**Kick-off: folding crop-spraying drone, 20 litre class**

Contractors and mid-size farms want to spray wet, steep or small fields where a tractor can't go. We will build them a multi-rotor spraying drone that travels in a pickup and works from the field's edge.

**What it must do**
- Carry 20 litres (20 kg) and hover seven minutes at full load.
- Weigh 32 kg ready to fly with an empty tank, and never over 58 kg at take-off.
- Give total thrust of at least 1.6 times the take-off limit, for gusts.
- Spray up to 12 L/min in all. The pilot sets drop size in flight, separately from the rate.
- Work from a 3 m square pad.
- Fold to 1.1 by 0.8 m and 0.9 m high, and stand by itself when folded.
- Be folded, and have its battery changed, by one gloved person without tools.
- Refuse to start if any folding part isn't locked.
- Survive a landing at twice its take-off weight on any two feet.

**Where it works**
Outdoors from 0 to 45 °C, in rain, its own spray and daily hose-down. It must sense obstacles ahead and behind.

**What is fixed**
Dealers' chargers serve 14-cell lithium packs, 52.2 V nominal. Spraying stops for every battery change, so changes must be quick.

**How we build it**
We plan 30,000 a year. We make metal and plastic components in our own tools, so tooling is welcome where it removes work from each machine. We have no composite lay-up shop, and our assemblers work with screwdrivers, not welding torches. Dealers must be able to change a damaged arm or motor without soldering.

This is a middle-priced machine. Cost matters in every choice, but a day lost in the spraying season costs the customer more than a sturdier part.

**Design reasoning**

## What the loads come to

At 58 kg each rotor carries 58 × 9.81 / 4 = 142 N. I set full thrust at 260 N per rotor, which gives 4 × 260 / 569 = 1.83 times the weight. The worst case for an arm is full thrust with the aircraft tied down. A landing at twice the weight on two feet puts 569 N on each.

## Four large rotors in a 3 m square

| Layout at the 3 m limit | Largest rotor | Disc area |
|---|---|---|
| Four rotors | 1,475 mm | 6.8 m² |
| Six rotors in a ring | about 990 mm | 4.6 m² |

Six rotors also need six motors, controllers and hinges, so four win. I stop at 1,270 mm (5.1 m²), so that the blades, 593 mm from pivot to tip, fold back along the arms. The rear hubs stand 1,315 mm apart, which leaves 45 mm between tips.

The rear arms are 582 mm from hinge to motor. Front arms of that length would bring the rotors over the nose, so they are 640 mm.

## Folding beside the frame

Arms that fold downward need no room sideways, but the hinges are only 478 and 508 mm above the floor, so the motors would meet the ground. The arms therefore swing 130° on near-upright pins, each rear arm over its front arm. The rear hinges sit 30 mm higher, and the pins lean 5° and 9° so that the arms nest.

The near-upright pin makes the eyes carry the whole lift moment: 260 N × 0.64 m = 166 N m.

- The socket's eyes are 48.5 mm apart and take 3.4 kN each. The base's bushes are 30 mm apart and take 5.5 kN each, or 69 MPa on 10 × 8 mm.
- The 10 mm class 12.9 pin bends at 3.4 kN × 9.25 mm = 32 N m, or 320 MPa.
- The carbon tube, 50 mm by 2 mm wall, sees 260 N × 0.56 m = 146 N m at the socket's mouth, or 42 MPa. Aluminium of the same size adds about 0.7 kg over four arms.

A sprung hook opposite the pin locks each arm. A magnet in its tip faces a switch only when the hook has caught, and that signal permits starting. Disc springs and a friction lining hold the folded arm.

## Rotor and motor without a gearbox

With a figure of merit of 0.65, each rotor at 58 kg needs 142 N × 6.8 m/s / 0.65 = 1.5 kW, or 8 N m at 1,800 rpm. Full thrust needs about 15 N m at 2,400 rpm. A bought 100 × 28 mm outrunner gives 9 N m lasting and 16 peak, so it drives the rotor directly. Two 6002 bearings carry the shaft, whose head takes the lift.

The blades are glass-filled nylon, coned 2.2° to bring lift and centrifugal pull near balance. The 13.75 mm root has become the aerofoil 95 mm from the pivot, with no step. Four grooves from below core the neck so that it cools soundly.

## Liquid in the middle, battery behind

The tank hangs between the beams, 67 mm ahead of centre, and the battery 217 mm behind: 20 kg × 67 mm nearly balances 6.6 kg × 217 mm. The tank rests on two load cells and lifts out with its pumps.

Pressure nozzles tie drop size to flow: half the flow means a quarter of the pressure. Spinning discs separate the two. An 80 mm disc at 5,400 rpm needs 0.1 kg/s × 22.6 m/s × 0.04 m = 0.09 N m for 6 L/min, against 0.12 rated. At 15,000 rpm that rating allows only about 2.9 L/min per disc, so the finest drops cost flow. The discs hang under the rear motors, behind the airframe in forward flight. Two magnet-drive pumps feed them through normally shut valves.

## A frame made with screwdrivers

A moulded composite shell needs a trade we lack, and a welded frame needs jigs and loses temper at its joints. I bolt extruded beams, 30 × 60 mm, and cross members, 30 × 90 mm, into extruded corners. The cast power tray is the middle cross member and houses the battery's socket and power board.

| Pieces | Material | Process | What it asks of the shape |
|---|---|---|---|
| Beams, members, corners, saddles, braces, tank stops, radar brackets | 6063-T6 | extrusion | constant section, drilled or milled after sawing |
| Hinge halves, latch levers, motor castings, mounts, heat sinks, power tray and lid | A380 | die casting | draft; bores and seats machined |
| Skids | 6061-T6 | tube bending | one 60 mm radius |
| Clamp plates | 6061-T6 | stamping | flat, 4 mm |
| Motor shafts | 420 stainless | turning, grinding | one ground journal |
| Blades, stalks, discs, shells, nose tray | PA6-GF30 | injection moulding | mostly thin walls, cored roots |
| Tank | HDPE | blow moulding | 2.5 mm wall, large radii |
| Tee, volutes, impellers | PP-GF30 | injection moulding | threads on tee and volutes cut afterwards |
| Battery case, lid | PC-ABS V0 | injection moulding | 2.5 mm wall, draft |
| Nose and tail covers | ASA | injection moulding | 2.5 mm wall, draft |
| Pads, caps, lead seals | EPDM | rubber moulding | caps and seals oversize for a tight fit |

Arm tubes, motor windings, bearings, pump drives, valves, radars, cameras and cells are bought.

## Power and hoses through a folding joint

For hover at 58 kg I allow 35 A per arm, about 145 A in all. Each arm's 6 mm² pair runs inside a beam, through the hinge and along the tube to a controller under the motor's mount. There the heavy leads end in ring lugs, so dealers need no solder. The hoses run along the rear arms, with slack at the hinge. The battery slides down two flared rails on to a blade socket, and a slam latch holds it.

## Order of building and repair

1. Join tray, beams, corners and cross members; add skids and braces.
2. Fit hinge bases and looms. Slide each arm, with its motor, over its loom, pin it, then fit its latch.
3. Fit shells and atomizers, then each controller on its heat sink.
4. Fit nose and sensors, close the power lid, and drop in the tank with its pumps.
5. Fit covers, battery and blades.

## Check against the brief

The model below lacks the changes asked for here; all hold up its release, the disc motors unless the buyer can do without them.

| Target | Verdict |
|---|---|
| 20 L | Met: about 21 L to the brim |
| 32 kg empty | Missed: I estimate 35 kg with wiring; 3 kg, plus what hinges and blades gain, must come out before the landing test; whether castings and frame can spare it is still to be worked out |
| 58 kg at take-off | Not yet shown: 55 kg on that estimate, before hinges and blades gain; to be weighed with a full tank |
| 3 m pad | Met: 2.69 × 2.62 m |
| Folded size | Met: about 0.97 × 0.71 × 0.80 m, within 1.1 × 0.8 × 0.9 m |
| Seven minutes' hover | Missed with a landing reserve: at 55 kg the rotors' 5.5 kW takes 6.5 kW at 85 % efficiency, so 90 % of 809 Wh lasts 6.7 min; 6.0 kW at 52 kg would give 7.3 min, but just under 7 in air at 45 °C, which takes 5 % more power, so a pack with more energy for its weight must also be found; the efficiencies are guesses, so the hover must be timed |
| Thrust 1.6 times weight | Missed for now: 1.83 by sizing, but full thrust takes the hinge base past its yield; to be tested once that is mended, see below |
| 12 L/min, drop size in flight | Partly met: at 6 L/min a disc's rated torque allows about 7,160 rpm, so the finest drops need less flow; flow and drops to be tested; does the buyer need the finest at full flow, with heavier disc motors of over 0.25 N m and larger fuses for their 0.4 kW each? |
| Landing | To be tested; the skid reaches about 130 MPa at its lower bolt hole |
| Stands folded | To be tested, folding one side at a time |
| No tools to fold or change battery | To be tested in gloves, with the battery change timed; hooks, blades and battery latch need no tools |
| Locked before start | Partly met: each arm's hook has a switch; the blades have no lock and spread as they spin; the flight board must bar take-off while an unspread blade shakes its rotor at idle, which isn't in the model yet and is to be tested with a jammed blade; will the buyer accept that for a lock? |
| Sensing ahead and behind | A radar at each end; detection to be tested |
| Rain, spray, 0 to 45 °C | To be tested |
| Dealer repair without solder | Met for arms, motors and controllers |
| Dealers' chargers | Met in cell count and voltage: 14 in series, 52.2 V nominal |
| Cost | Not costed |

The hinge base is the weakest place. I estimate a local peak of about 220 MPa in the small fillet beside a screw when tied down, and 180 MPa in flight. A380 yields at 160 MPa, so this needs a load and fatigue test before release. First the screws must move outward to make room for a larger fillet, and the flange must thicken, until both peaks keep a margin below yield and fatigue strength, at some cost in weight; how far and how thick is still to be worked out. The excess mass takes the hover reserve, so weight comes out next. A hard push at the tip can also break a blade. A cracked one could fly off, so the neck must be thickened, by an amount still to be worked out. As the thinner blade beyond it can still break, the manual also has the pilot look for cracks before each flight.

design.py (build123d, millimetres) builds the pieces and their assembly, and ends with product, the parts list, where each made piece names the folder of its shop programs. Its other words: bodies: what moves as one, the first standing still; joins: how the copies of a body hold; joints: a tree, each at 0 in the pose drawn; stops: copies that meet at the end of a range; springs: their two ends; order: each copy with the way it comes from, and how far; show: about six seconds of the product at work; carries: the load of its use; yearly: how many are made in a year; spec: the ratings, loads, sizes and flows of such a product; drives: what moves each axis; tools: tool points with their payload; balances: it walks, flies, swims or balances; harnesses: wires and cables with their ends, holds and runs, cut to length. Part 1 of 4:

FILE: design.py
"""Agricultural spraying quadcopter, 20 litres, with folding arms and blades. The nose points to +y."""

from collections import namedtuple
from functools import cache
from math import cos, radians, sin, tan

from build123d import *


# Layout
FRAME_Z = 493                       # middle of the side beams
ARM_STEP = 15                       # the rear arms lie this much higher, the front arms lower
HINGE_X, HINGE_Y = 205, 296
SWEEP = 39                          # of each arm, from sideways
RISE = 2                            # the rear arms rise and the front arms droop
CANT, SKEW = 5, 9                   # the fold axes lean across and along the arms, so that the folded arms nest upright
FOLD = 130
MOTOR_TILT = 3
FRONT_ARM, REAR_ARM = 640, 582      # hinge to motor axis
ARMS = [(1, 1), (-1, 1), (-1, -1), (1, -1)]
ARM_NAMES = ["front right", "front left", "rear left", "rear right"]
ROTOR_ANGLES = [8, 64, 78, -4]      # from each arm
WALL, DRAFT, CORE_DRAFT = 2.5, 1, 0.55      # mouldings
INSIDE_R, RIB_R, BOSS_FLARE = WALL / 2, 0.8, 0.8    # between walls, and at the roots of ribs and bosses
SHUT_OFF = 3                        # lean of an edge along which a mould's halves meet
PITCH = {3: 0.5, 4: 0.7, 5: 0.8, 6: 1, 8: 1.25, 10: 1, 20: 1.5, 24: 1.5, 26: 1.5, 42: 1.5}      # ISO metric, fine from M10 up
CLEAR = {3: 3.4, 4: 4.5, 5: 5.5, 6: 6.6}
TAPPING_D, PILOT, TAP_RUN_OUT = 3.5, 2.9, 3.6
PCB = 1.6
THREAD_STOCK = 0.2      # at the root of a moulded spigot, which tapers
VOLTS, ARM_AMPS, PHASE_AMPS = 52.2, 35, 45      # in hover at the take-off limit of 58 kg
SPINNER_AMPS, PUMP_AMPS = 4.3, 2.3
FOAM_FREE, FOAM_FITTED, SHEET_FREE, SHEET_FITTED = 3, 2, 1.5, 1.2       # gaskets of closed-cell EPDM foam and of solid EPDM

# Frame, sections
BEAM_X, BEAM_W, BEAM_H, BEAM_END, BEAM_WEB = 137, 30, 60, 232, 17
CROSS_Y, CROSS_H, CROSS_END, CROSS_WEB = 303, 90, 118, 27
BEAM_WALL, SCREW_RIB, FORK, FORK_L, CORNER_WALL = 1.8, 5.5, 3, 35, 2.5
BEAM_TOP, BEAM_BOTTOM = FRAME_Z + BEAM_H / 2, FRAME_Z - BEAM_H / 2
FORK_HALF, FORK_PLAY = BEAM_W / 2 + FORK, 0.5       # the bolts draw the forks in over the extrusions' tolerance
LEG_Y, LEG_BOLT_Z = 210, 21
CROSS_BOLT_X, CROSS_BOLT_Z = 97, 34
WINDOW_X, WINDOW_L, WINDOW_H, WINDOW_R = BEAM_X - BEAM_W / 2, 63, 27, 8.5
WIRE_HOLE, GROMMET_HOLE, LEAD_HOLE, GROMMET_X, LOOM_D = 25, 16, 10, 4, 11
TIE_MOUNT_Y, TIE_MOUNT_H = -178, 5

# Arm hinge: z along the arm, x toward the pin
TUBE_D, TUBE_WALL, SOCKET_BORE, SOCKET_DEPTH = 50, 2, 50.2, 75
BARREL_D, HINGE_BACK, HINGE_FLANGE, HINGE_BOLT, SHOULDER = 58, 38, 6, 28, 5
PIN_X, PIN_D, KNUCKLE_R, BUSH_D = 43, 10, 13.5, 12
BASE_FACE, STOP_SCREW, STOP_SCREW_L = -0.5, (-20.5, 0), 10      # the open arm bears on the screw, which sets the latch's play
HORN_X, HORN_Y, HORN_Z = 80, 6, -4  # the folded arm lies on the horn
BASE_LUG, SOCKET_LUG, LUG_GAP = 19, (20.5, 28), 21      # milled faces of the knuckles, and the room between the base's
BUSH_L, BUSH_FLANGE, DISC_SPRING = 8, 1, 1.5            # each disc spring is 1.9 high when free
THRUST_D, THRUST_L = 14, 9          # the sleeve slides in its eye, so the springs press the lining without bending the fork
VAULT_R, VAULT_W, VAULT_WALL, VAULT_CORE_DRAFT = 13.3, 42, 4, 1.5   # the base's knuckle is one box, cored from the flange
VAULT_NECK, VAULT_BLEND, VAULT_FOOT = -3, 2, 1.5    # the neck between its barrel and its knuckle, and the radii there and on the flange
LUG_Y, LUG_T, LUG_DRAFT, EYE_BLEND = 24.1, 9, 2, 2      # the socket's lugs
LUG_BLENDS = [(78, 0.8), (32, 3)]   # how far they reach along its barrel, and the radius between them and it: wider where their roots are cored
LIFT_EYE_R = 17                     # of the socket's eye on which a front arm's lift pulls
LUG_CUTTER, LUG_CUT_X, BASE_CUT_Z, SOCKET_CUT_Z = 10, 31.5, 18, 21
THROAT_D, THROAT_X = 36, 5
LATCH_PIVOT, LATCH_CATCH, LATCH_OPEN, HOOK_PLAY = (-57, 45), (-56, -12), 10.5, 0.15
PIVOT_D, CATCH_D, DOWEL_L, LATCH_LUG = 6, 8, 24, 67
SENSOR_X, SENSOR_Z, SENSOR_L, SENSOR_GAP, MAGNET = -46, -29, 16, 1, (3, 2)      # the magnet in the hook's tip faces the switch only when the hook has caught
SPRING_X, SPRING_Z, SPRING_D, SPRING_WIRE, SPRING_FITTED, SPRING_FREE = -31, 24, 11.5, 1.5, 16, 21      # 48 N, or 10 N at the lever's tail
SOCKET_BOLT_Z = 64                  # the tube's cross bolts back up its bond as shear pins, and are only snug

# Arm tip: origin where the tube's and the motor's axes meet, x outward
MOUNT_END, MOUNT_WEB, MOUNT_W, MOUNT_RIM, DECK = -193, -34, 62, -38, 14
MOUNT_BOLT_X, PHASE_X, PHASE_BORE, TUNNEL_X = -165, -47.5, 11.5, -116
SINK_SCREWS = [(x, y) for x in (-178, -82) for y in (-36, 36)]
ESC_X, ESC_SIZE = -113.5, (149, 54)
ESC_HOLES = [(x, y) for x in (-69.5, 66) for y in (-23, 23)]
BRIDGE_X, BRIDGE_PITCH, BRIDGE_BED, PEDESTAL = 52.5, 12, 40, 1.5        # on the board: the phases' terminals stand between the two rows of transistors
INLET_TERMINALS, PHASE_TERMINALS = [(-10, 20), (-10, -20)], [(BRIDGE_X, s * BRIDGE_PITCH) for s in (-1, 0, 1)]
SINK_RIM, SINK_EAR = MOUNT_RIM - FOAM_FITTED / 2, 3.5
LEAD_WAY, LEAD_WAY_DRAFT, LEAD_BORES = (14, 30), 3, [(21, 5), (10, 3)]        # the atomizer's and the valve's leads: height and bore in their seal
SHELL_D, SHELL_TOP, SHELL_BOTTOM = 134, 24, -56
SHELL_SCREWS = [(55, 0), (0, 55), (0, -55)]
SINK_FLOOR, SHELL_DRAIN = -43.5, (-21, 17)       # the valve's lead enters by the drain

# Lift motor, inside
STATOR_D, STATOR_H, STATOR_Z, STATOR_BORE = 100, 28, 29, 40
RING_IN, RING_OUT, RING_Z = 101, 111, (26, 62)
SHAFT_D, BEARING_D, BEARING_W, BEARING_Z = 15, 32, 9, (18, 49)
BEARING_SEAT = BEARING_D - 0.02     # N7
TOWER_TOP, HUB_TOP, SPIGOT_D, BASE_D = 58, 80, 20, 74
MOTOR_SCREWS = [(30 * cos(radians(a)), 30 * sin(radians(a))) for a in range(45, 360, 90)]
HUB_SCREWS = [(18 * cos(radians(a)), 18 * sin(radians(a))) for a in range(45, 360, 90)]

# Rotor
ROTOR_D, BLADE_PIVOT, CLAMP_T, CLAMP_GAP, ROOT_W, WASHER_T, CONING = 1270, 42, 4, 17.5, 38, 1.5, 2.2
BLADE_BUSH_D, BLADE_SHOULDER, BLADE_BOLT_HOLE, WAVE_T = 14, 25, 10.1, 0.5       # the bolt clamps both plates tight on the bush; the wave washer sets the blade's drag
WAVE_ROOM = 0.75        # the wave washer still springs when the root is thick and damp
ROOT_T = CLAMP_GAP - 2 * WASHER_T - WAVE_ROOM
BLADE_Z = HUB_TOP + CLAMP_T + WAVE_ROOM + WASHER_T + ROOT_T / 2
CLAMP_OUTLINE = [(-58, -14, 12), (0, -29, 40), (58, -14, 12), (58, 14, 12), (0, 29, 40), (-58, 14, 12)]
BLADE_LAND, ROOT_LAND = 0.9, 2.8
BLADE_CENTROID = 0.4    # of the chord: there the sections lie on the cone, along which lift and centrifugal pull balance
ROOT_L, NECK_L = 10, 95     # from the pivot: between these the root's oval turns into the aerofoil, with no step
ROOT_CROWN, FLAT_L, FLAT_RISE, FLAT_BLEND = 1, 22, 5, 20        # the oval is flattened for the washers, and the flats run out in a radius
POCKET_D, POCKET_R, POCKET_WEB = 4, 13.5, 3.2       # the root is cored under the washers, except toward the neck
ROOT_POCKETS = [(POCKET_R * cos(radians(a)), POCKET_R * sin(radians(a))) for a in range(82, 280, 28)]
GROOVE_W, GROOVE_L, GROOVE_R, GROOVE_DRAFT = 3, 130, 1, 4       # the neck is cored from below, between ribs that run with the pull
GROOVE_SKIN, GROOVE_END = 2.8, 0.7      # the skin over a groove's start, and its floor at the neck's end, in half thicknesses under the camber line
NECK_GROOVES = [(8, 11.5, 0.17), (11, 4, 0.28), (11, -4.5, 0.39), (8, -12, 0.54)]      # where each starts, and where on the chord it leaves the neck
# from the pivot: chord, its middle ahead of the span line, pitch, thickness
BLADE_ROWS = [*[(x, ROOT_W, 0, 0, ROOT_T + 2 * ROOT_CROWN) for x in (0, ROOT_L)], (28, 39, -1.2, 2, 12.2), (50, 48, -3, 7, 9.7),       # folded, the neck passes over the hub screws
              (NECK_L, 68, -6, 18, 6.5), (150, 82, -10, 18.5, 6.4), (220, 82, -10, 15.5, 6.4),
              (300, 73, -8, 12.5, 6.2), (390, 61, -6, 10, 5.7), (475, 49, -5, 8.5, 4.9), (545, 36, -7, 7.5, 3.7), (ROTOR_D / 2 - BLADE_PIVOT, 17, -13, 7, 2)]

# Atomizer, in the arm tip's frame
HEAD_TOP, HEAD_RIM, HEAD_D, DISC_D, DISC_Z = -198, -228, 78, 80, -238
STALK_THREAD, STALK_SEAT, VALVE_X, HEAD_BOSS = 20, 3.8, -29, 8
VALVE_Z, VALVE_SCREW, VALVE_FLANGE = HEAD_TOP + HEAD_BOSS, 13, 2.5
VALVE_SCREWS = [(VALVE_X, VALVE_SCREW), (VALVE_X, -VALVE_SCREW)]
FEED_D, FEED_WALL, FEED_R, FEED_GRIP = 6, 0.5, 15, 4
FEED_PATH = [Vector(VALVE_X, 0, VALVE_Z + FEED_GRIP), Vector(VALVE_X, 0, DISC_Z + 24), Vector(-10.5, 0, DISC_Z + 9)]      # to the disc's hub
SPINNER_SCREWS = [(0, 27), (0, -27)]
SPINDLE_D, SPINDLE_FLAT = 6, 2.5

# Skids
SKID_D, SKID_WALL, SKID_R, SKID_X, SKID_SPLAY = 25, 1.5, 60, 170.5, 8.5
HIP_Z, KNEE_Z, FOOT_Y, ARCH_Z, SHIN_LEAN, ARCH_RISE = 425, 135, 220, 60, 4, 20
PAD_R, PAD_ARC, PAD_ANGLE, PAD_SEAT, SOLE_R = 21, 84, 38, 14.8, 14      # the pad's middle lies at that angle from straight down
SLEEVE_D, SLEEVE_NIP = {5: 8, 6: 10}, 0.2       # sleeves keep the bolts from crushing the tubes
BRACE, BRACE_WALL, BRACE_R, BRACE_Z = 20, 1.5, 3, {1: 325, -1: 250}
BRACE_PLUG_HEAD, BRACE_PLUG_DEPTH = 2, 7        # the plugs cover the sawn ends and keep the spray out

# Power tray and battery, inside
TRAY_Y, TRAY_W, POWER_SIZE, POWER_LIFT = -120, 74, (160, 64), 16
TRAY_SCREWS = [(x, y) for x in (-BEAM_X, BEAM_X) for y in (-22, 22)]
POWER_HOLES = [(x, y) for x in (-46, 46) for y in (-27, 27)]
METER_SCREWS = [(-28, 13), (28, -13)]
TRAY_WAYS, TRAY_DRAINS = [(-104, 0), (104, 0)], [(-112, -26), (112, 26)]
LID_Z, LID_H = BEAM_H + FOAM_FITTED, 7
SOCKET_SIZE, SOCKET_TOP = (52, 20), 535
BLADES = [(x, 0) for x in (-19, -13.5, -8, 8, 13.5, 19)]
BLADE_LEGS, BLADE_LEG_D = [(x, y) for x, _ in BLADES for y in (-2.75, 2.75)], 3
SIGNAL_PINS, TONGUE = [(23.5, -2), (23.5, 2)], (6, 14, 28)        # the tongue enters before the blades
BATTERY_Y, BATTERY_W, BATTERY_D, BATTERY_SEAT, BATTERY_DEPTH, BATTERY_DRAFT = -217, 184, 114, 560, 210, 0.7
HEAD_SIZE, HEAD_Y, HEAD_H = (216, 186), 32, 46
HEAD_SCREWS = [(x, y) for x in (-97, 97) for y in (-36, 100)]
HEAD_WELL = 31
HANDLE_D, HANDLE_WALL, HANDLE_X, HANDLE_H, HANDLE_R = 10, 2.5, 60, 36, 20
HANDLE_SCREWS = [(-HANDLE_X, 0), (HANDLE_X, 0)]
RAIL_L, RAIL_WALL, RAIL_PLAY, RAIL_MOUTH, GUIDE_RIB = 150, 3, 0.3, (5, 14), 17.4
BUTTON, TAB_END = (0, -30), -69
BOLT_SCREWS, BOLT_STROKE = [(-17, 0), (17, 0)], 7.5

# Tank and pumps
TANK_Y, TANK_WALL, TANK_FLOOR, TANK_WAIST, TANK_SEAT, TANK_TOP = 67, 2.5, 312, 385, 535, 635
FILLER_D, FILLER_TOP, SUMP_D, OUTLET_END = 120, 657, 66, 294
SCREEN_RIM, BREATHER_D, GASKET_BORE = 1.5, 12, 113
CAP_Z, CAP_DEPTH, BAYONET_Z, BAYONET_R = FILLER_TOP + 2 * FOAM_FITTED + SCREEN_RIM, 19.8, 646, 63.5
LEVEL_Y, LEVEL_D, CELL_SCREW, CELL_LEAD = 45, 12, 52, -35
PUMP_Z, PORT_D, OUTLET_THREAD, STRAINER_THREAD = 268, 26, 24, 42
VOLUTE_BORE, VOLUTE_PORT, VOLUTE_FACE, BARB_END = 52, 52, 64, 50
SEAL_LEAD, SEAL_LEAD_ANGLE = 1.5, 20        # lead-in for the pump's O-ring to ISO 3601-2
PUMP_SCREWS = [(x, y) for x in (-22.5, 22.5) for y in (-22.5, 22.5)]
TANK_STOP = 3

# Nose, tail and sensors
NOSE_Y, NOSE_DEPTH, NOSE_FLANGE, NOSE_R, NOSE_DRAFT, NOSE_LIP = 435, 88, 3, 26, 4, 2
NOSE_PLAN = [(-116, -107), (116, -107), (84, 107), (-84, 107)]
NOSE_EARS = [(s * x, y) for s in (-1, 1) for x, y in ((115, -60), (97, 60))]
NOSE_SCREW_X, MAST_SCREW_X, MAST_SCREW_Y, MAST_WAY_X = 80, 25, 296, 56
NOSE_FLOOR = NOSE_FLANGE - NOSE_DEPTH + WALL
NOSE_BOSS, EAR_BOSS = 10, 8
NOSE_BOARDS = {"Flight": ((0, 10), (130, 56)), "Spray": ((-48, -58), (88, 56)), "Radio": ((62, -58), (60, 56))}     # middle, size
POD_Y, POD_SCREW_X, LAMP_X, STUD_D, NOSE_WAY, NOSE_VENT = 68, 26, 60, 10, (15, -62), (15, -85)
AERIAL_BACK, AERIAL_Z, TRUNK_LANE, TRUNK_BORES = 42, -48, 4.5, (4.5, 4, 6, 4.5)     # the link aerials from the tray's rear corners, and the ways through its bung
TAIL_SCREW_X, TAIL_LIFT = 45, FORK + 0.6
RADAR_Y, RADAR_Z, RADAR_D, RADAR_TOP, MAST_W, MAST_TAB = 408, 668, 108, 780, 84, 4
RADAR_SCREWS = [(x, y) for x in (-26, 26) for y in (12, 34)]
REAR_RADAR_Y, REAR_RADAR_Z, HANGER_W, HANGER_BOLT_X = -331, 226, 130, 45
ANTENNA_Y, POST_H, POST_SCREW = -198, 67, 26
BEAM_LEADS = (ANTENNA_Y, TANK_Y + CELL_LEAD)

ORIGIN = [(0, 0)]
X, Y, Z = Vector(1, 0, 0), Vector(0, 1, 0), Vector(0, 0, 1)
ON_FLOOR = (Align.CENTER, Align.CENTER, Align.MIN)
CUT = Mode.SUBTRACT
Drilling = namedtuple("Drilling", "at along d depth kind", defaults=["plain"])      # kind: plain, blind, tap or ream
Gasket = namedtuple("Gasket", "thick outside window holes", defaults=[(), ()])     # holes: diameter and x


# ---------------------------------------------------------------- sketches and features

def pad(w, l, r=0, z=0, at=ORIGIN):
    """Rectangles with corners of radius r, at height z."""
    with BuildSketch(Plane.XY.offset(z)) as sketch:
        with Locations(*at):
            RectangleRounded(w, l, r) if r else Rectangle(w, l)
    return sketch.sketch


def dots(d, z=0, at=ORIGIN, plane=Plane.XY):
    """Circles of diameter d, z above the plane."""
    with BuildSketch(plane.offset(z)) as sketch:
        with Locations(*at):
            Circle(d / 2)
    return sketch.sketch


def hexagon(across, z):
    with BuildSketch(Plane.XY.offset(z)) as sketch:
        RegularPolygon(across / 2, 6, major_radius=False)
    return sketch.sketch


def outline(points, r=0, plane=Plane.XY):
    """A polygon with corners of radius r; a point's third number is its own radius."""
    corners = [p[:2] for p in points]
    if sum(a[0] * b[1] - a[1] * b[0] for a, b in zip(corners, corners[1:] + corners[:1])) < 0:
        corners.reverse()
    with BuildSketch(plane) as sketch:
        Polygon(*corners, align=None)
        for x, y, *own in points:
            if radius := own[0] if own else r:
                fillet(sketch.vertices().sort_by_distance((x, y, 0))[0], radius)
    return sketch.sketch


def section(points, r=0):
    """Half the section of a round piece, as (radius, z)."""
    return outline(points, r, Plane.XZ)


def flatted(d, flat, z):
    """A shaft's section with one flat."""
    with BuildSketch(Plane.XY.offset(z)) as sketch:
        Circle(d / 2)
        with Locations((flat + d / 2, 0)):
            Rectangle(d, d, mode=CUT)
    return sketch.sketch


def drafted(w, l, r, z0, z1, draft=DRAFT, at=ORIGIN, mode=Mode.ADD):
    """Blocks that narrow by the draft from z0 to z1."""
    less = 2 * abs(z1 - z0) * tan(radians(draft))
    for spot in at:
        loft([pad(w, l, r, z0, [spot]), pad(w - less, l - less, r, z1, [spot])], ruled=True, mode=mode)


def cone(d, z0, z1, draft=DRAFT, at=ORIGIN, mode=Mode.ADD):
    """Bosses or cored holes that narrow by the draft from z0 to z1."""
    radii = [d / 2, d / 2 - abs(z1 - z0) * tan(radians(draft))][::1 if z1 > z0 else -1]
    with Locations(*[(x, y, min(z0, z1)) for x, y in at]):
        Cone(*radii, abs(z1 - z0), align=ON_FLOOR, mode=mode)


def drill(holes):
    for hole in holes:
        extrude(dots(hole.d, plane=Plane(hole.at, z_dir=hole.along)), hole.depth, mode=CUT)
        if hole.kind == "blind":
            with Locations(Plane(hole.at, z_dir=hole.along).offset(hole.depth)):
                Cone(hole.d / 2, 0, 0.3 * hole.d, align=ON_FLOOR, mode=CUT)
        if hole.kind == "tap":
            extrude(dots(hole.d - PITCH[hole.d], plane=Plane(hole.at, z_dir=hole.along)), hole.depth + TAP_RUN_OUT * PITCH[hole.d], mode=CUT)


def inside_edges(part, sense=1):
    """The edges where two faces meet in an inside corner, or with sense -1 in an outside one."""
    normals, found = {}, ShapeList()
    for face in part.faces():
        for edge in face.edges():
            normal = face.normal_at(edge @ 0.5)
            if sense * normals.setdefault(edge, normal).cross(normal).dot(edge % 0.5) > 0.3:
                found.append(edge)
    return found


def oblong(w, l, r):
    return [(x * w / 2, y * l / 2, r) for x, y in ((-1, -1), (1, -1), (1, 1), (-1, 1))]


def flat_gasket(shape):
    """At its free thickness."""
    with BuildPart() as gasket:
        with BuildSketch():
            add(outline(shape.outside))
            if shape.window:
                add(outline(shape.window), mode=CUT)
            for d, x in shape.holes:
                add(dots(d, at=[(x, 0)]), mode=CUT)
        extrude(amount=shape.thick)
    return gasket.part


def on_circle(r, count, start=0):
    return [(r * cos(radians(start + 360 * k / count)), r * sin(radians(start + 360 * k / count))) for k in range(count)]


def corner_holes(size, inset=4.5):
    return [(x * (size[0] / 2 - inset), y * (size[1] / 2 - inset)) for x in (-1, 1) for y in (-1, 1)]


# ---------------------------------------------------------------- axes

def arm_ways(side, end, rise=RISE):
    """Along the arm, and level across it toward the side that it folds to."""
    a, b = radians(SWEEP), radians(rise)
    return Vector(side * cos(a) * cos(b), end * sin(a) * cos(b), -end * sin(b)), Vector(side * sin(a), -end * cos(a), 0)


def hinge_plane(side, end):
    along, across = arm_ways(side, end)
    return Plane((side * HINGE_X, end * HINGE_Y, FRAME_Z - end * ARM_STEP), across.rotate(Axis((0, 0, 0), along), side * CANT), along)


def pin_plane(side):
    """In the hinge's frame: y runs along the pin."""
    return Plane(Pos(PIN_X, 0, 0) * Rot(side * SKEW, 0, 0))


def motor_plane(side, end):
    along, across = arm_ways(side, end)
    middle = hinge_plane(side, end).origin + along * (FRONT_ARM if end > 0 else REAR_ARM)
    return Plane(middle, along, across.cross(along) * side * end * cos(radians(MOTOR_TILT)) + across * sin(radians(MOTOR_TILT)))


HINGES = [hinge_plane(*arm) for arm in ARMS]
PINS = [Plane(hinge.location * pin_plane(side).location) for hinge, (side, _) in zip(HINGES, ARMS)]
TIPS = [motor_plane(*arm) for arm in ARMS]
ROTORS = [Plane(tip.location * Rot(0, 0, angle)) for tip, angle in zip(TIPS, ROTOR_ANGLES)]
PUMPS = [Plane((0, TANK_Y, PUMP_Z), -Y, X * side) for side in (1, -1)]


def on_skid(y, z):
    """A point in the splayed plane of the right skid."""
    return Vector(SKID_X + (HIP_Z - z) * tan(radians(SKID_SPLAY)), y, z)


def skid_leg(end):
    """The corners of one leg's centre line from the top down, and the plane of its foot's bend."""
    up = (on_skid(0, 1) - on_skid(0, 0)).normalized()
    centre = on_skid(end * FOOT_Y, PAD_R + SKID_R * up.Z)
    shin = up * cos(radians(SHIN_LEAN)) + Y * end * sin(radians(SHIN_LEAN))
    arch = up * sin(radians(ARCH_RISE)) - Y * end * cos(radians(ARCH_RISE))
    outward = -(shin + arch).normalized()
    heel = centre + outward * (SKID_R / sin(radians(shin.get_angle(arch) / 2)))
    knee, crown = heel + shin * ((KNEE_Z - heel.Z) / shin.Z), heel + arch * ((ARCH_Z - heel.Z) / arch.Z)
    middle = Y * end * sin(radians(PAD_ANGLE)) - up * cos(radians(PAD_ANGLE))
    return [Vector(SKID_X, end * LEG_Y, BEAM_TOP + 3), on_skid(end * LEG_Y, HIP_Z), knee, heel, crown], Plane(centre, middle, Y.cross(up))


def brace_place(end):
    """The brace's plane (z away from the legs), and how far its bolts stand from the middle."""
    hip, knee = skid_leg(end)[0][1:3]
    spot = hip + (knee - hip) * ((HIP_Z - BRACE_Z[end]) / (HIP_Z - KNEE_Z))
    away = X.cross(knee - hip).normalized() * end
    return Plane(Vector(0, spot.Y, spot.Z) + away * ((SKID_D + BRACE) / 2), X, away), spot.X


SKID_PATH = skid_leg(1)[0] + skid_leg(-1)[0][::-1]
FEET = [skid_leg(end)[1] for end in (1, -1)]
BRACES = {end: brace_place(end) for end in (1, -1)}


# ---------------------------------------------------------------- frame and skids

def box_profile(height, web, ribs):
    """Three-cell extrusion: the wires run in the middle cell, and the webs bear the bolts. ribs: middle, width and side of each rib for screws."""
    inner, top = BEAM_W - 2 * BEAM_WALL, height / 2 - BEAM_WALL
    with BuildSketch() as profile:
        RectangleRounded(BEAM_W, height, 2)
        RectangleRounded(inner, 2 * web - 2, 1, mode=CUT)
        with Locations(*[(0, s * (top + web + 0.6) / 2) for s in (-1, 1)]):
            RectangleRounded(inner, top - web - 0.6, 1, mode=CUT)
        for middle, width, side in ribs:
            with Locations((middle, side * (height - SCREW_RIB) / 2)):
                RectangleRounded(width, SCREW_RIB, 1)
    return profile.sketch


def beam_profile():
    return box_profile(BEAM_H, BEAM_WEB, [(0, 8, 1), (0, 8, -1)])


def cross_profile():
    return box_profile(CROSS_H, CROSS_WEB, [((MAST_SCREW_Y - CROSS_Y) / 2, 14, 1)])


def beam_holes():
    top = BEAM_H / 2
    tray = sorted({TRAY_Y + y for _, y in TRAY_SCREWS})
    fittings = [ANTENNA_Y - POST_SCREW, ANTENNA_Y + POST_SCREW, TANK_Y - CELL_SCREW, TANK_Y + CELL_SCREW]
    return [*[Drilling((BEAM_W / 2, s * LEG_Y, t * LEG_BOLT_Z), -X, CLEAR[6], BEAM_W) for s in (-1, 1) for t in (-1, 1)],
            *[Drilling((0, y, top), -Z, 4, SCREW_RIB, "tap") for y in tray + fittings],
            *[Drilling((0, y, -top), Z, 4, SCREW_RIB, "tap") for y in tray],
            *[Drilling((0, y, top), -Z, LEAD_HOLE, 16) for y in BEAM_LEADS]]


def side_beam(side):
    with BuildPart() as beam:
        extrude(Plane.XZ * beam_profile(), BEAM_END, both=True)
        extrude(Plane.YZ * pad(WINDOW_L, WINDOW_H, WINDOW_R, at=[(TRAY_Y, 0)]), -side * BEAM_W, mode=CUT)
        drill(beam_holes())
    return beam.part


def make_right_beam():
    return side_beam(1)


def make_left_beam():
    return side_beam(-1)


def cross_holes(end):
    top = CROSS_H / 2
    bolts = [Drilling((s * CROSS_BOLT_X, BEAM_W / 2, t * CROSS_BOLT_Z), -Y, CLEAR[6], BEAM_W) for s in (-1, 1) for t in (-1, 1)]
    if end < 0:
        return [*bolts, *[Drilling((s * TAIL_SCREW_X, -BEAM_W / 2, 0), Y, PILOT, BEAM_WALL) for s in (-1, 1)],
                *[Drilling((x, y, top), -Z, 4, SCREW_RIB, "tap") for x, y in BOLT_SCREWS]]
    return [*bolts, Drilling((MAST_WAY_X, BEAM_W / 2, 0), -Y, WIRE_HOLE, BEAM_WALL), Drilling((MAST_WAY_X, -3, top), -Z, 16, 20),
            *[Drilling((s * x, y, top), -Z, 4, SCREW_RIB, "tap") for s in (-1, 1) for x, y in ((NOSE_SCREW_X, 0), (MAST_SCREW_X, MAST_SCREW_Y - CROSS_Y))]]


def cross_member(end):
    with BuildPart() as member:
        extrude(Plane.YZ * cross_profile(), CROSS_END, both=True)
        drill(cross_holes(end))
    return member.part


def make_front_member():
    return cross_member(1)


def make_rear_member():
    return cross_member(-1)


def on_corner_face(across, depth=0):
    """A point on or behind the face that carries the hinge; the origin is where beam and cross member would meet."""
    along, sideways = arm_ways(1, 1, 0)
    spot = Vector(HINGE_X - BEAM_X, HINGE_Y - CROSS_Y) - along * (HINGE_BACK + depth) + sideways * across
    return spot.X, spot.Y


BEAM_STOP, CROSS_STOP = BEAM_END - CROSS_Y + 0.5, CROSS_END - BEAM_X + 0.5
FACE_STOCK = 1.7
CELL_X, CELL_Y = CROSS_STOP + CORNER_WALL, BEAM_STOP + CORNER_WALL
CORNER_CELL = [(CELL_X, CELL_Y), (52, CELL_Y), *[on_corner_face(*p) for p in ((38, 9), (20, 9), (15, 4), (-15, 4), (-20, 9), (-36, 9), (-41, 4), (-60, 4))],
               (CELL_X, on_corner_face(-60, 4)[1])]


def corner_back(depth):
    return [(FORK_HALF, BEAM_STOP), (61, BEAM_STOP), on_corner_face(46, depth), on_corner_face(-61, depth)]


def handed(points, side):
    return [(side * x, *rest) for x, *rest in points]


def corner_profile(side):
    gap, low, far = (BEAM_W + FORK_PLAY) / 2, BEAM_STOP - FORK_L, CROSS_STOP - FORK_L
    beam_leg = [(gap, BEAM_STOP), (gap, low + 4, 4), (gap + 1, low), (FORK_HALF, low)]      # each leg has a lead-in
    cross_leg = [(far, FORK_HALF), (far, gap + 1), (far + 4, gap, 4), (CROSS_STOP, gap)]
    points = [*handed(beam_leg, -1)[::-1], *beam_leg, *corner_back(-FACE_STOCK), (-6, FORK_HALF),
              *cross_leg, *[(x, -y, *r) for x, y, *r in cross_leg[::-1]], (-FORK_HALF, -FORK_HALF)]
    with BuildSketch() as profile:
        add(outline(handed(points, side), 0.5))
        add(outline(handed(CORNER_CELL, side), 1.5), mode=CUT)
    return profile.sketch


def corner_seat(side):
    """The milled face under the hinge base."""
    hinge = hinge_plane(side, 1)
    return Plane(hinge.from_local_coords((0, 0, -HINGE_BACK)) - Vector(side * BEAM_X, CROSS_Y, hinge.origin.Z), hinge.x_dir, hinge.z_dir)


def corner_drillings(side):
    hinge = corner_seat(side)
    face = lambda x, y: hinge.from_local_coords((x, y, 0))
    return [Drilling(face(GROMMET_X, 0), -hinge.z_dir, GROMMET_HOLE, 5), Drilling(face(SENSOR_X, 0), -hinge.z_dir, 9, 5),
            Drilling((0, BEAM_STOP, ARM_STEP - 3), Y, WIRE_HOLE, FORK),
            Drilling((side * CROSS_STOP, -4, 0), X * side, 18, FORK),
            *[Drilling((-side * FORK_HALF, LEG_Y - CROSS_Y, ARM_STEP + t * LEG_BOLT_Z), X * side, CLEAR[6], 2 * FORK_HALF) for t in (-1, 1)],
            *[Drilling((side * (CROSS_BOLT_X - BEAM_X), FORK_HALF, t * CROSS_BOLT_Z), -Y, CLEAR[6], 2 * FORK_HALF) for t in (-1, 1)],
            *[Drilling(face(x * HINGE_BOLT, y * HINGE_BOLT), -hinge.z_dir, 6, 10.5, "tap") for x in (-1, 1) for y in (-1, 1)]]


def frame_corner(side):
    with BuildPart() as corner:
        extrude(corner_profile(side), CROSS_H / 2, both=True)
        split(bisect_by=corner_seat(side), keep=Keep.BOTTOM)
        drill(corner_drillings(side))
    return corner.part


def make_right_corner():
    return frame_corner(1)


def make_left_corner():
    return frame_corner(-1)


def corner_cap(side):
    """Closes the corner's cell; its skirt is pressed into it."""
    cell = outline(handed(CORNER_CELL, side), 1.5)
    hollow = [(CELL_X + 3, CELL_Y + 3), (49, CELL_Y + 3), (CELL_X + 3, 10)]
    with BuildPart() as cap:
        extrude(outline(handed([(CROSS_STOP, BEAM_STOP), *corner_back(2)[1:], (CROSS_STOP, corner_back(2)[-1][1])], side), 2), 2.5, taper=15)
        extrude(offset(cell, 0.3, mode=Mode.PRIVATE), -4)
        extrude(outline(handed(hollow, side), 1), -4, mode=CUT)
    return cap.part


def make_right_cap():
    return corner_cap(1)


def make_left_cap():
    return corner_cap(-1)


def skid_holes(side):
    """The left skid is the right one turned round, so its brace holes change ends."""
    holes = [Drilling((SKID_X + SKID_D / 2, s * LEG_Y, FRAME_Z + t * LEG_BOLT_Z), -X, SLEEVE_D[6] + 0.1, SKID_D) for s in (-1, 1) for t in (-1, 1)]
    turned = lambda v: Vector(v.X, side * v.Y, v.Z)
    holes += [Drilling(turned(plane.from_local_coords((x, 0, -BRACE / 2))), turned(-plane.z_dir), SLEEVE_D[5] + 0.2, SKID_D) for plane, x in BRACES.values()]
    holes += [Drilling(foot.from_local_coords((SKID_R, 0, SKID_D / 2)), -foot.z_dir, CLEAR[4], SKID_D) for foot in FEET]
    return [hole._replace(at=Vector(hole.at) - hole.along * 0.2, depth=hole.depth + 0.4) for hole in holes]


def bent_skid(side):
    with BuildPart() as skid:
        with BuildLine() as path:
            FilletPolyline(*SKID_PATH, radius=SKID_R)
        with BuildSketch(Plane(SKID_PATH[0], x_dir=(1, 1, 0))):
            Circle(SKID_D / 2)
            Circle(SKID_D / 2 - SKID_WALL, mode=CUT)
        sweep(path=path.line)
        drill(skid_holes(side))
    return skid.part


def make_right_skid():
    return bent_skid(1)


def make_left_skid():
    return bent_skid(-1)


def saddle_profile():
    with BuildSketch() as profile:
        back = BEAM_X + FORK_HALF - SKID_X
        add(outline([(back, -11), (-8, -11), (-8, 11), (back, 11)], 0.5))
        Circle(SKID_D / 2, mode=CUT)
    return profile.sketch


SADDLE_HOLES = [Drilling((BEAM_X + FORK_HALF - SKID_X, 0, t * LEG_BOLT_Z), X, SLEEVE_D[6] + 0.1, 5) for t in (-1, 1)]


def make_leg_saddle():
    with BuildPart() as saddle:
        extrude(saddle_profile(), BEAM_H / 2, both=True)
        drill(SADDLE_HOLES)
    return saddle.part


def tank_stop_profile():
    """Angle under the front skid nuts that keeps the tank from sliding forward"""
    return outline([(0, -9), (0, 12, 3), (-14, 12), (-50, 7), (-50, 5), (-40, 5, 20), (-14, 8.5, 20), (-TANK_STOP, 8.5, 1.5), (-TANK_STOP, -9)], 0.8)


TANK_STOP_HOLES = [Drilling((0, 0, t * LEG_BOLT_Z), -X, CLEAR[6], TANK_STOP) for t in (-1, 1)]


def make_tank_stop():
    with BuildPart() as stop:
        extrude(tank_stop_profile(), BEAM_H / 2, both=True)
        drill(TANK_STOP_HOLES)
    return stop.part


def heel(r):
    """Half a bend of radius r round a skid's centre line."""
    with BuildPart() as bend:
        with BuildSketch(Plane.XZ.rotated((0, 0, -PAD_ARC / 2))):
            with Locations((SKID_R, 0)):
                Circle(r)
                Rectangle(2 * r, r, align=(Align.CENTER, Align.MAX), mode=CUT)
        revolve(axis=Axis.Z, revolution_arc=PAD_ARC)
    return bend.part


def make_foot_pad():
    """One of the two like halves round a skid's heel. Its sole runs level to the leg's line, so that the folded aircraft stands."""
    down = X.rotate(Axis.Z, PAD_ANGLE)
    lowest = Plane(down * (SKID_R + (PAD_R - SOLE_R) / cos(radians(SKID_SPLAY))), -Z, down.cross(Z))
    with BuildPart() as sole:
        extrude(dots(2 * SOLE_R, -3, plane=lowest), 80)
        split(bisect_by=Plane.XY)
        split(bisect_by=Plane.XZ, keep=Keep.BOTTOM)
        mirror(about=Plane.XZ)
    with BuildPart() as half:
        add(heel(PAD_R - 1))
        add(sole.part)
        add(heel(SKID_D / 2), mode=CUT)
        extrude(dots(11, PAD_SEAT, [(SKID_R, 0)]), PAD_R, mode=CUT)
        extrude(dots(CLEAR[4], 0, [(SKID_R, 0)]), PAD_R, mode=CUT)
    return half.part


def brace_half(end):
    return round(BRACES[end][1]) + 12


def brace_holes(end):
    places = [(BRACES[end][1], SLEEVE_D[5] + 0.2, BRACE)] + [(HANGER_BOLT_X, CLEAR[5], BRACE), (HANGER_BOLT_X, SLEEVE_D[5] + 0.2, BRACE_WALL)] * (end < 0)
    return [Drilling((s * x, 0, -BRACE / 2), Z, d, depth) for x, d, depth in places for s in (-1, 1)]


def skid_brace(end):
    with BuildPart() as brace:
        with BuildSketch(Plane.YZ):
            RectangleRounded(BRACE, BRACE, BRACE_R)
            RectangleRounded(BRACE - 2 * BRACE_WALL, BRACE - 2 * BRACE_WALL, BRACE_R - BRACE_WALL, mode=CUT)
        extrude(amount=brace_half(end), both=True)
        drill(brace_holes(end))
    return brace.part


def make_front_brace():
    return skid_brace(1)


def make_rear_brace():
    return skid_brace(-1)


# ---------------------------------------------------------------- arm hinge

def lug(side_view, y, thick, parting, tip, draft=DRAFT):
    """A cast lug or a core at y, which thins by the draft from the parting to its tip."""
    with BuildPart() as plate:
        drafted(200, thick, 0, parting, tip, draft, [(0, y)])
        extrude(side_view, 50, both=True, mode=Mode.INTERSECT)
    return plate.part


def barrel():
    with BuildPart() as outside:
        cone(BARREL_D, 0, SHOULDER + SOCKET_DEPTH, 0.7)
    return outside.part


EYE_RISE = (LUG_GAP / 2 + BASE_LUG) / 2 * tan(radians(SKEW))


def arch(side, r, draft=DRAFT):
    """The side view of the base's knuckle or of its core: round on the pin, with flanks that spread by the draft to behind the flange."""
    pin, depth = pin_plane(side), HINGE_BACK + HINGE_FLANGE
    foot = r + depth * tan(radians(draft))
    with BuildSketch(Plane(pin.origin, pin.x_dir, -pin.y_dir)) as view:
        Circle(r)
        Polygon((-foot, -depth), (foot, -depth), (r, 0), (-r, 0), align=None)
    return view.sketch


@cache
def hinge_base_casting(side):
    back, top, edge, pin = -HINGE_BACK, HINGE_FLANGE - HINGE_BACK, PIN_X + VAULT_R - 2, pin_plane(side)
    with BuildPart() as horn:
        drafted(HORN_X - edge + 2, 7, 1.5, back, HORN_Z, at=[((HORN_X + edge - 2) / 2, side * HORN_Y)])
        add(barrel().rotate(Axis.Z, 180).rotate(Axis(pin.origin, pin.y_dir), FOLD), mode=CUT)
    with BuildPart() as knuckle:    # its vault ties the two eyes together against the arm's lift and the disc springs
        for view in (arch(side, VAULT_R), section([(12, top), (PIN_X, top), (PIN_X, VAULT_NECK), (12, VAULT_NECK)])):
            add(lug(view, 0, VAULT_W, top, VAULT_R + EYE_RISE))
        fillet(inside_edges(knuckle.part), VAULT_BLEND)
        drafted(VAULT_R, LUG_GAP, 0, top, BASE_FACE, at=[(PIN_X - VAULT_R, 0)])
    with BuildPart() as room:
        core = arch(side, VAULT_R - VAULT_WALL, VAULT_CORE_DRAFT)
        add(lug(core, 0, VAULT_W - 2 * VAULT_WALL, back, 0, VAULT_CORE_DRAFT))
        split(bisect_by=pin.offset(-BASE_CUT_Z - VAULT_WALL), keep=Keep.BOTTOM)       # the core's wide part ends clear of the milled faces
        add(lug(core, 0, LUG_GAP + 2, back, VAULT_R, 2))
        add(lug(core, side * 7.5, 14, back, VAULT_R, 7))      # the wall under the higher eye is cored further, as no milling thins it
        cone(54, back, -6, 1.5)
        drafted(23, 32, 3, back, -6, 1.5, [(18.9, 0)])
        cone(13, -6, -STOP_SCREW_L, 2, [STOP_SCREW], CUT)
    with BuildPart() as base:
        extrude(outline([(-68, -14), (-35, -35), (35, -35), (59.5, -23), (59.5, 23), (35, 35), (-35, 35), (-68, 14)], 5, Plane.XY.offset(back)), HINGE_FLANGE, taper=DRAFT)
        add(knuckle.part)
        fillet(inside_edges(base.part).sort_by(SortBy.LENGTH)[-2:], VAULT_FOOT)
        rib = [(32, top), (32, top + 1), (20, top + 10)]        # on either side it leads the knuckle's pull to the screw
        add(lug(section(rib + handed(rib, -1)[::-1]), -HINGE_BOLT - 8.5, VAULT_WALL, top, 0).rotate(Axis.Z, 90))
        cone(BARREL_D + 2, top, BASE_FACE)
        for s in (1, -1):
            add(lug(section([(-66, top), (-26, top), (-26, -14), (-48, -3, 8), (-65, -3, 8)]), s * 10, 6, top, 0))
        add(horn.part)
        add(room.part, mode=CUT)
        cone(THROAT_D, 0, -6, 4, [(THROAT_X, 0)], CUT)
    return base.part


def lug_cuts(side, lines, depth):
    """What the cutter takes off the knuckles, square to the pin; its middle runs on the lines."""
    for y in lines:
        with BuildSketch(pin_plane(side), mode=Mode.PRIVATE) as cut:
            with Locations((LUG_CUT_X - PIN_X + 20, y), (LUG_CUT_X - PIN_X + 20, -y)):
                SlotCenterToCenter(40, LUG_CUTTER)
        extrude(cut.sketch, depth, both=True, mode=CUT)


BASE_CUTS = [BASE_LUG + LUG_CUTTER / 2]
SOCKET_CUTS = [SOCKET_LUG[0] - LUG_CUTTER / 2, SOCKET_LUG[1] + LUG_CUTTER / 2]


def pin_hole(side, d, half):
    return Drilling(pin_plane(side).from_local_coords((0, half + 0.5, 0)), -pin_plane(side).y_dir, d, 2 * half + 1, "ream")


def hinge_base_holes(side):
    return [pin_hole(side, BUSH_D, BASE_LUG), Drilling((LATCH_CATCH[0], 13, LATCH_CATCH[1]), -Y, CATCH_D, 26, "ream"),
            Drilling((SENSOR_X, 0, -HINGE_BACK), Z, 5, HINGE_FLANGE, "tap"), Drilling((*STOP_SCREW, 0), -Z, 8, STOP_SCREW_L, "tap"),
            *[Drilling((x * HINGE_BOLT, y * HINGE_BOLT, -HINGE_BACK), Z, CLEAR[6], HINGE_FLANGE) for x in (-1, 1) for y in (-1, 1)]]


def hinge_base(side):
    with BuildPart() as base:
        add(hinge_base_casting(side))
        lug_cuts(side, BASE_CUTS, BASE_CUT_Z)
        drill(hinge_base_holes(side))
    return base.part


def make_right_hinge_base():
    return hinge_base(1)


def make_left_hinge_base():
    return hinge_base(-1)


def socket_eyes(side):
    """Each eye's lug, its height on the leaning pin and its radius."""
    rise = LUG_Y * tan(radians(SKEW))
    return [(side * LUG_Y, rise, LIFT_EYE_R), (-side * LUG_Y, -rise, KNUCKLE_R)]


def forked_barrel(side, reach, blend):
    """The socket's barrel with its two lugs, without the eyes beyond its face."""
    with BuildPart() as fork:
        add(barrel())
        for y, z, r in socket_eyes(side):
            add(lug(section([(0, 0), (PIN_X + r, 0), (PIN_X + r - 0.3, z + 7, 5), (0, reach)]), y, LUG_T, 0, SHOULDER + SOCKET_DEPTH, LUG_DRAFT))
        fillet(inside_edges(fork.part).sort_by(SortBy.LENGTH)[-2:], blend)
    return fork.part


@cache
def arm_socket_casting(side):
    mouth = SHOULDER + SOCKET_DEPTH
    with BuildPart() as socket:
        for reach, blend in LUG_BLENDS:
            add(forked_barrel(side, reach, blend))
        for y, z, r in socket_eyes(side):
            rim = [(PIN_X + t * (half - 0.4), z - r, half - 2.4 - 0.45 * z) for t, half in ((-1, KNUCKLE_R), (1, r))]
            add(lug(section([(0, 1), (0, 0), (PIN_X - KNUCKLE_R, 0, EYE_BLEND), *rim, (PIN_X + r, 0), (PIN_X + r, 1)]), y, LUG_T, 0, -r - 5))
        for s in (1, -1):
            add(lug(section([(-LATCH_LUG, 0), (-24, 0), (-24, 66), (1 - LATCH_LUG, 53, 8)]), s * 9, 6, 0, 67))
        drafted(12.8, 16, 0, 0, 34, at=[(-25, 0)])      # spring seat
        cone(SOCKET_BORE - 0.8, mouth, SHOULDER, 0.7, mode=CUT)
        cone(THROAT_D, 0, SHOULDER, 4, [(THROAT_X, 0)], CUT)
        cone(5, 0, 22, 2, [(18, 23.7), (18, -23.7)], CUT)
    return socket.part


SOCKET_R = BARREL_D / 2 - SOCKET_BOLT_Z * tan(radians(0.7))


def arm_socket_holes(side):
    inner, outer = SOCKET_LUG
    eyes = [pin_hole(side, PIN_D, outer), pin_hole(side, THRUST_D, outer)._replace(depth=outer - inner + 1)]
    return [*eyes, Drilling((LATCH_PIVOT[0], 12, LATCH_PIVOT[1]), -Y, PIVOT_D, DOWEL_L, "ream"), Drilling((0, BARREL_D / 2, SOCKET_BOLT_Z), -Y, CLEAR[5], BARREL_D)]


def arm_socket(side):
    with BuildPart() as socket:
        add(arm_socket_casting(side))
        extrude(dots(SOCKET_BORE, SHOULDER), SOCKET_DEPTH, mode=CUT)
        lug_cuts(side, SOCKET_CUTS, SOCKET_CUT_Z)
        drill(arm_socket_holes(side))
    return socket.part


def make_right_arm_socket():
    return arm_socket(1)


def make_left_arm_socket():
    return arm_socket(-1)

@cache
def latch_lever_casting():
    """The hook snaps on by its ramp, and its nose draws the arm home behind the catch pin; the tab holds the spring."""
    x, z = LATCH_CATCH[0] + CATCH_D / 2, LATCH_CATCH[1] - CATCH_D / 2 - HOOK_PLAY
    seat, tip = SPRING_X - SPRING_FITTED, SENSOR_Z + SENSOR_GAP
    hook = [(SENSOR_X + 3, tip), (SENSOR_X - 3, tip), (-61, z - 2.4), (-61, z - 0.7), (-59, z, 3), (x, z, 2), (x, -4, 20)]
    tail = [(-65, 34, 20), (-65, 52, 20), (-45, 92, 40), (-35, 134, 10), (-44, 150, 2), (-37, 153, 2), (-25.4, 136, 12), (-35, 88, 40)]
    tab = [(seat, SPRING_Z + 3), (seat + 7, SPRING_Z + 2.4), (seat + 7, SPRING_Z - 2.4), (seat, SPRING_Z - 3)]
    with BuildPart() as lever:
        extrude(outline([*hook, *tail, (seat, 52, 20), (seat, 15, 2), (-40, 9, 4), (-41.6, -17, 8)], 0.8), 4, taper=2)
        extrude(outline([(seat - 2, SPRING_Z + 3), *tab, (seat - 2, SPRING_Z - 3)]), 2.5, taper=2)
        cone(12, 0, 6.4, 3, [LATCH_PIVOT])
        cone(5.2, 6.4, 0, 4, [LATCH_PIVOT], CUT)
        mirror(about=Plane.XY)
    return lever.part


LEVER_HOLES = [Drilling((*LATCH_PIVOT, 6.4), -Z, PIVOT_D + 0.2, 12.8, "ream"), Drilling((SENSOR_X, SENSOR_Z + SENSOR_GAP, 0), Y, MAGNET[0] + 0.2, MAGNET[1] + 0.3, "blind")]


def make_latch_lever():
    with BuildPart() as lever:
        add(latch_lever_casting())
        drill(LEVER_HOLES)
    return lever.part


def ring(outer, inner, height, z=0):
    with BuildPart() as piece:
        extrude(dots(outer, z), height)
        extrude(dots(inner, z), height, mode=CUT)
    return piece.part


def make_latch_spring():
    return ring(SPRING_D, SPRING_D - 2 * SPRING_WIRE, SPRING_FITTED)


# ---------------------------------------------------------------- arm tip

TUBE_STOP = MOUNT_END + SOCKET_DEPTH
MOUNT_L = MOUNT_WEB - MOUNT_END


def mount_core():
    """The tube socket as cast."""
    with BuildPart() as core:
        revolve(outline([(MOUNT_END, 0), (MOUNT_END, 24.7), (TUBE_STOP, 23.8), (TUBE_STOP, 21), (TUBE_STOP + 8, 20.6), (TUBE_STOP + 8, 0)]), Axis.X)
    return core.part


def skirt_windows():
    with BuildPart() as windows:
        drafted(44, 44, 0, MOUNT_RIM, 0, 5, [(32, 32), (32, -32)])
    return windows.part


@cache
def motor_mount_casting():
    """Tube socket, motor deck and the room of the speed controller, open downward."""
    inner = MOUNT_W - 4.6
    with BuildPart() as tunnel:
        extrude(pad(200, 80, 0, MOUNT_RIM, [(-80, 0)]), DECK - 2.4 - MOUNT_RIM)
        revolve(outline([(-130, 0), (-130, 26.6), (-75.4, 26.6), (-59.4, 10.6), (-59.4, 0)]), Axis.X)
        drafted(MOUNT_WEB - 3 - TUNNEL_X, inner, 2, MOUNT_RIM, 30, at=[((MOUNT_WEB - 3 + TUNNEL_X) / 2, 0)], mode=Mode.INTERSECT)
    with BuildPart() as well:
        cone(93.6, MOUNT_RIM, DECK - 4)
        drafted(120, 120, 0, MOUNT_RIM, DECK, at=[(MOUNT_WEB + 60, 0)], mode=Mode.INTERSECT)
    with BuildPart() as mount:
        drafted(MOUNT_L + 20, MOUNT_W, 0, MOUNT_RIM, DECK, at=[(ESC_X, 0)])
        cone(98, MOUNT_RIM, DECK)
        fillet(mount.edges().group_by(Axis.Z)[-1], 2.5)
        split(bisect_by=Plane.YZ.offset(MOUNT_END))
        drafted(11, 83, 4.5, MOUNT_RIM, MOUNT_RIM + 7, 2, [(x, 0) for x, _ in SINK_SCREWS[::2]])
        drafted(11, 121, 4.5, MOUNT_RIM, MOUNT_RIM + 7, 2)
        drafted(41, 11, 4.5, MOUNT_RIM, MOUNT_RIM + 7, 2, [(40, 0)])
        drafted(MOUNT_L - 6, inner, 2, MOUNT_RIM, -16, at=[(ESC_X, 0)], mode=CUT)
        revolve(outline([(MOUNT_END, 0), (MOUNT_END, 29), (-74, 29, 6), (-57, 12), (-57, 0)]), Axis.X)
        add(tunnel.part, mode=CUT)
        add(well.part, mode=CUT)
        drafted(14, LEAD_WAY[0], 0, MOUNT_RIM, MOUNT_RIM + LEAD_WAY[1], LEAD_WAY_DRAFT, [(MOUNT_WEB - 1, 0)], CUT)
        add(skirt_windows(), mode=CUT)
        cone(30, DECK, DECK - 4, 4, mode=CUT)
    return mount.part


MOUNT_HOLES = [Drilling((MOUNT_BOLT_X, MOUNT_W / 2, 0), -Y, CLEAR[5], MOUNT_W), Drilling((PHASE_X, 0, DECK), -Z, GROMMET_HOLE, 3),
               *[Drilling((x, y, DECK), -Z, CLEAR[6], 4) for x, y in MOTOR_SCREWS],
               *[Drilling((x, y, MOUNT_RIM), Z, 4, 7, "tap") for x, y in SINK_SCREWS + SHELL_SCREWS]]


def make_motor_mount():
    with BuildPart() as mount:
        add(motor_mount_casting())
        add(mount_core(), mode=CUT)
        extrude(dots(SOCKET_BORE, MOUNT_END, plane=Plane.YZ), SOCKET_DEPTH, mode=CUT)
        drill(MOUNT_HOLES)
    return mount.part


@cache
def heat_sink_casting():
    """It carries the speed controller, whose transistors lie over the pedestal; the pads on its ears set the gasket's squeeze."""
    floor, bosses = SINK_FLOOR - 2.5, [(ESC_X + x, y) for x, y in ESC_HOLES]
    with BuildPart() as sink:
        drafted(MOUNT_L, MOUNT_W, 3, SINK_RIM, floor, 3, [(ESC_X, 0)])
        drafted(11, 83, 4.5, SINK_RIM, SINK_RIM - SINK_EAR, 3, [(x, 0) for x, _ in SINK_SCREWS[::2]])
        cone(9, SINK_RIM, MOUNT_RIM, 3, SINK_SCREWS)
        for y in range(-27, 28, 9):
            loft([pad(MOUNT_L - 6, 2.4, 0, floor, [(ESC_X, y)]), pad(MOUNT_L - 22, 1.6, 0, floor - 8, [(ESC_X + 7, y)])], ruled=True)
        drafted(8.6, 9, 0, floor, floor - 5, 2, bosses)
        drafted(MOUNT_L - 6, MOUNT_W - 5, 2, SINK_RIM, SINK_FLOOR, 3, [(ESC_X, 0)], CUT)
        drafted(BRIDGE_BED + 1, BRIDGE_BED - 2, 2, SINK_FLOOR, SINK_FLOOR + PEDESTAL, 3, [(ESC_X + BRIDGE_X, 0)])
        cone(7.5, SINK_FLOOR, MOUNT_RIM - PCB, 3, bosses)
        cone(CLEAR[4] + 0.5, MOUNT_RIM, SINK_RIM - SINK_EAR, 3, SINK_SCREWS, CUT)
    return sink.part


SINK_HOLES = [Drilling((ESC_X + x, y, MOUNT_RIM - PCB), -Z, 3, 6.5, "tap") for x, y in ESC_HOLES]


def make_heat_sink():
    with BuildPart() as sink:
        add(heat_sink_casting())
        drill(SINK_HOLES)
    return sink.part


SINK_GASKET = Gasket(FOAM_FREE / 2, oblong(MOUNT_L, MOUNT_W, 3), oblong(MOUNT_L - 6.4, MOUNT_W - 6.4, 2))


def make_sink_gasket():
    return flat_gasket(SINK_GASKET)


def lead_way_rubber(skin):
    """It slides up into the way in the mount's web, whose outer face is z = 0; the fitter slits it to lay the leads in. skin: what closes its bores."""
    width, height = LEAD_WAY
    top = width / 2 - height * tan(radians(LEAD_WAY_DRAFT))
    with BuildPart() as rubber:
        for more, z, thick in ((2, 2, 1.5), (0.6, 0.5, 4), (1.5, -3.5, 1.2)):
            extrude(outline([(-width / 2 - more, 0), (width / 2 + more, 0), (top + more, height + more), (-top - more, height + more)], 0, Plane.XY.offset(z)), -thick)
        for y, d in LEAD_BORES:
            cone(d, 2, skin - 4.7, CORE_DRAFT, [(0, y)], CUT)
    return rubber.part


def make_lead_seal():
    return lead_way_rubber(0)


def make_blank_seal():
    return lead_way_rubber(1.2)


def shell_notch():
    """The window for the mount widens upward, since the mould's halves shut along its edges."""
    with BuildPart() as notch:
        drafted(47, MOUNT_W + 2, 2, SHELL_BOTTOM - 1, SHELL_TOP, -SHUT_OFF, [(MOUNT_WEB - 21, 0)])
    return notch.part


def shell_flutes(more):
    with BuildPart() as flutes:
        for x, y in SHELL_SCREWS:
            w, l = (34, 12) if x else (12, 34)
            drafted(w + 2 * more, l + 2 * more, 4.5 + more, SHELL_BOTTOM - 1, MOUNT_RIM - WALL + more, 2, [(x * 1.2, y * 1.2)])
        fillet(flutes.edges().group_by(Axis.Z)[-1], INSIDE_R + more)
    return flutes.part


def make_motor_shell():
    """Guard round the mount; the screws sit in three flutes."""
    r, foot = SHELL_D / 2, SHELL_D / 2 - 2
    with BuildPart() as room:
        revolve(section([(0, SHELL_BOTTOM + WALL), (foot - WALL, SHELL_BOTTOM + WALL, 16 - WALL), (r - WALL, SHELL_TOP), (0, SHELL_TOP)]), Axis.Z)
        add(shell_flutes(WALL), mode=CUT)
        fillet(inside_edges(room, -1).filter_by_position(Axis.Z, SHELL_BOTTOM, 0), INSIDE_R)
        cone(62, SHELL_BOTTOM + WALL, SHELL_BOTTOM + STALK_SEAT, 60, mode=CUT)
    with BuildPart() as shell:
        revolve(section([(0, SHELL_BOTTOM), (foot, SHELL_BOTTOM, 16), (r, SHELL_TOP), (0, SHELL_TOP)]), Axis.Z)
        add(shell_flutes(0), mode=CUT)
        fillet(inside_edges(shell, -1).filter_by_position(Axis.Z, SHELL_BOTTOM - 1, 0), WALL)
        add(room.part, mode=CUT)
        add(shell_notch(), mode=CUT)
        extrude(dots(CLEAR[4], MOUNT_RIM, SHELL_SCREWS), -WALL, mode=CUT)
        extrude(dots(STALK_THREAD + 0.6, SHELL_BOTTOM), STALK_SEAT, mode=CUT)
        extrude(dots(11, SHELL_BOTTOM, [SHELL_DRAIN]), STALK_SEAT, mode=CUT)
    return shell.part


# ---------------------------------------------------------------- lift motor and rotor

@cache
def motor_base_casting():
    with BuildPart() as base:
        revolve(section([(15.5, DECK), (BASE_D / 2 + 0.6, DECK), (BASE_D / 2 + 0.4, DECK + 4), (22, DECK + 4, 1.5), (21.7, STATOR_Z + 0.5), (20.9, STATOR_Z + 0.5), (20.4, TOWER_TOP), (15.5, TOWER_TOP),
                         (15.3, BEARING_Z[1] + 0.5), (14.5, BEARING_Z[1] + 0.5), (14, BEARING_Z[0] + BEARING_W - 0.5), (15.2, BEARING_Z[0] + BEARING_W - 0.5)]), Axis.Z)
        cone(12, DECK + 4, DECK + 10, 3, MOTOR_SCREWS)
        cone(4.6, DECK, DECK + 10, 2, MOTOR_SCREWS, CUT)
    return base.part


MOTOR_BASE_HOLES = [Drilling((x, y, DECK), Z, 6, 10, "tap") for x, y in MOTOR_SCREWS]
STATOR_SEAT = STATOR_BORE - 0.04


def make_motor_base():
    with BuildPart() as base:
        add(motor_base_casting())
        add(ring(BASE_D + 4, BASE_D, 5, DECK), mode=CUT)
        add(ring(46, STATOR_SEAT, 30, STATOR_Z), mode=CUT)
        extrude(dots(BEARING_SEAT, BEARING_Z[0] + BEARING_W), -20, mode=CUT)       # seats for two 6002 bearings
        extrude(dots(BEARING_SEAT, BEARING_Z[1]), 20, mode=CUT)
        drill(MOTOR_BASE_HOLES)
    return base.part


BELL_LIP, BELL_SPIGOT, BELL_BORE, HUB_BOSS = RING_Z[1] - 3, RING_IN - 0.06, SHAFT_D - 0.03, 12.5


def bell_vents():
    with BuildPart() as vents:
        cone(15, 69, 63, 4, on_circle(39.5, 10))
    return vents.part


@cache
def motor_bell_casting():
    rim, edge = RING_Z[1] - 0.5, RING_OUT / 2 + 0.6
    with BuildPart() as bell:
        revolve(section([(7, HUB_TOP), (25, HUB_TOP, 1.5), (27, 67.5, 2), (51, 67.1, 6), (edge - 0.2, 65), (edge, rim), (51, rim), (50.9, BELL_LIP), (48.3, BELL_LIP),
                         (48, 64.5, 1), (24.5, 65, 2), (22.5, HUB_TOP - 4, 1), (11.5, HUB_TOP - 4, 1), (11, TOWER_TOP + 2), (10, TOWER_TOP), (6.6, TOWER_TOP)]), Axis.Z)
        cone(10.4, HUB_TOP - 3, HUB_TOP - HUB_BOSS, 2, HUB_SCREWS)
        cone(3.9, HUB_TOP, HUB_TOP - HUB_BOSS, 2, HUB_SCREWS, CUT)
        add(bell_vents(), mode=CUT)
    return bell.part


BELL_HOLES = [Drilling((x, y, HUB_TOP), -Z, 5, HUB_BOSS, "tap") for x, y in HUB_SCREWS]
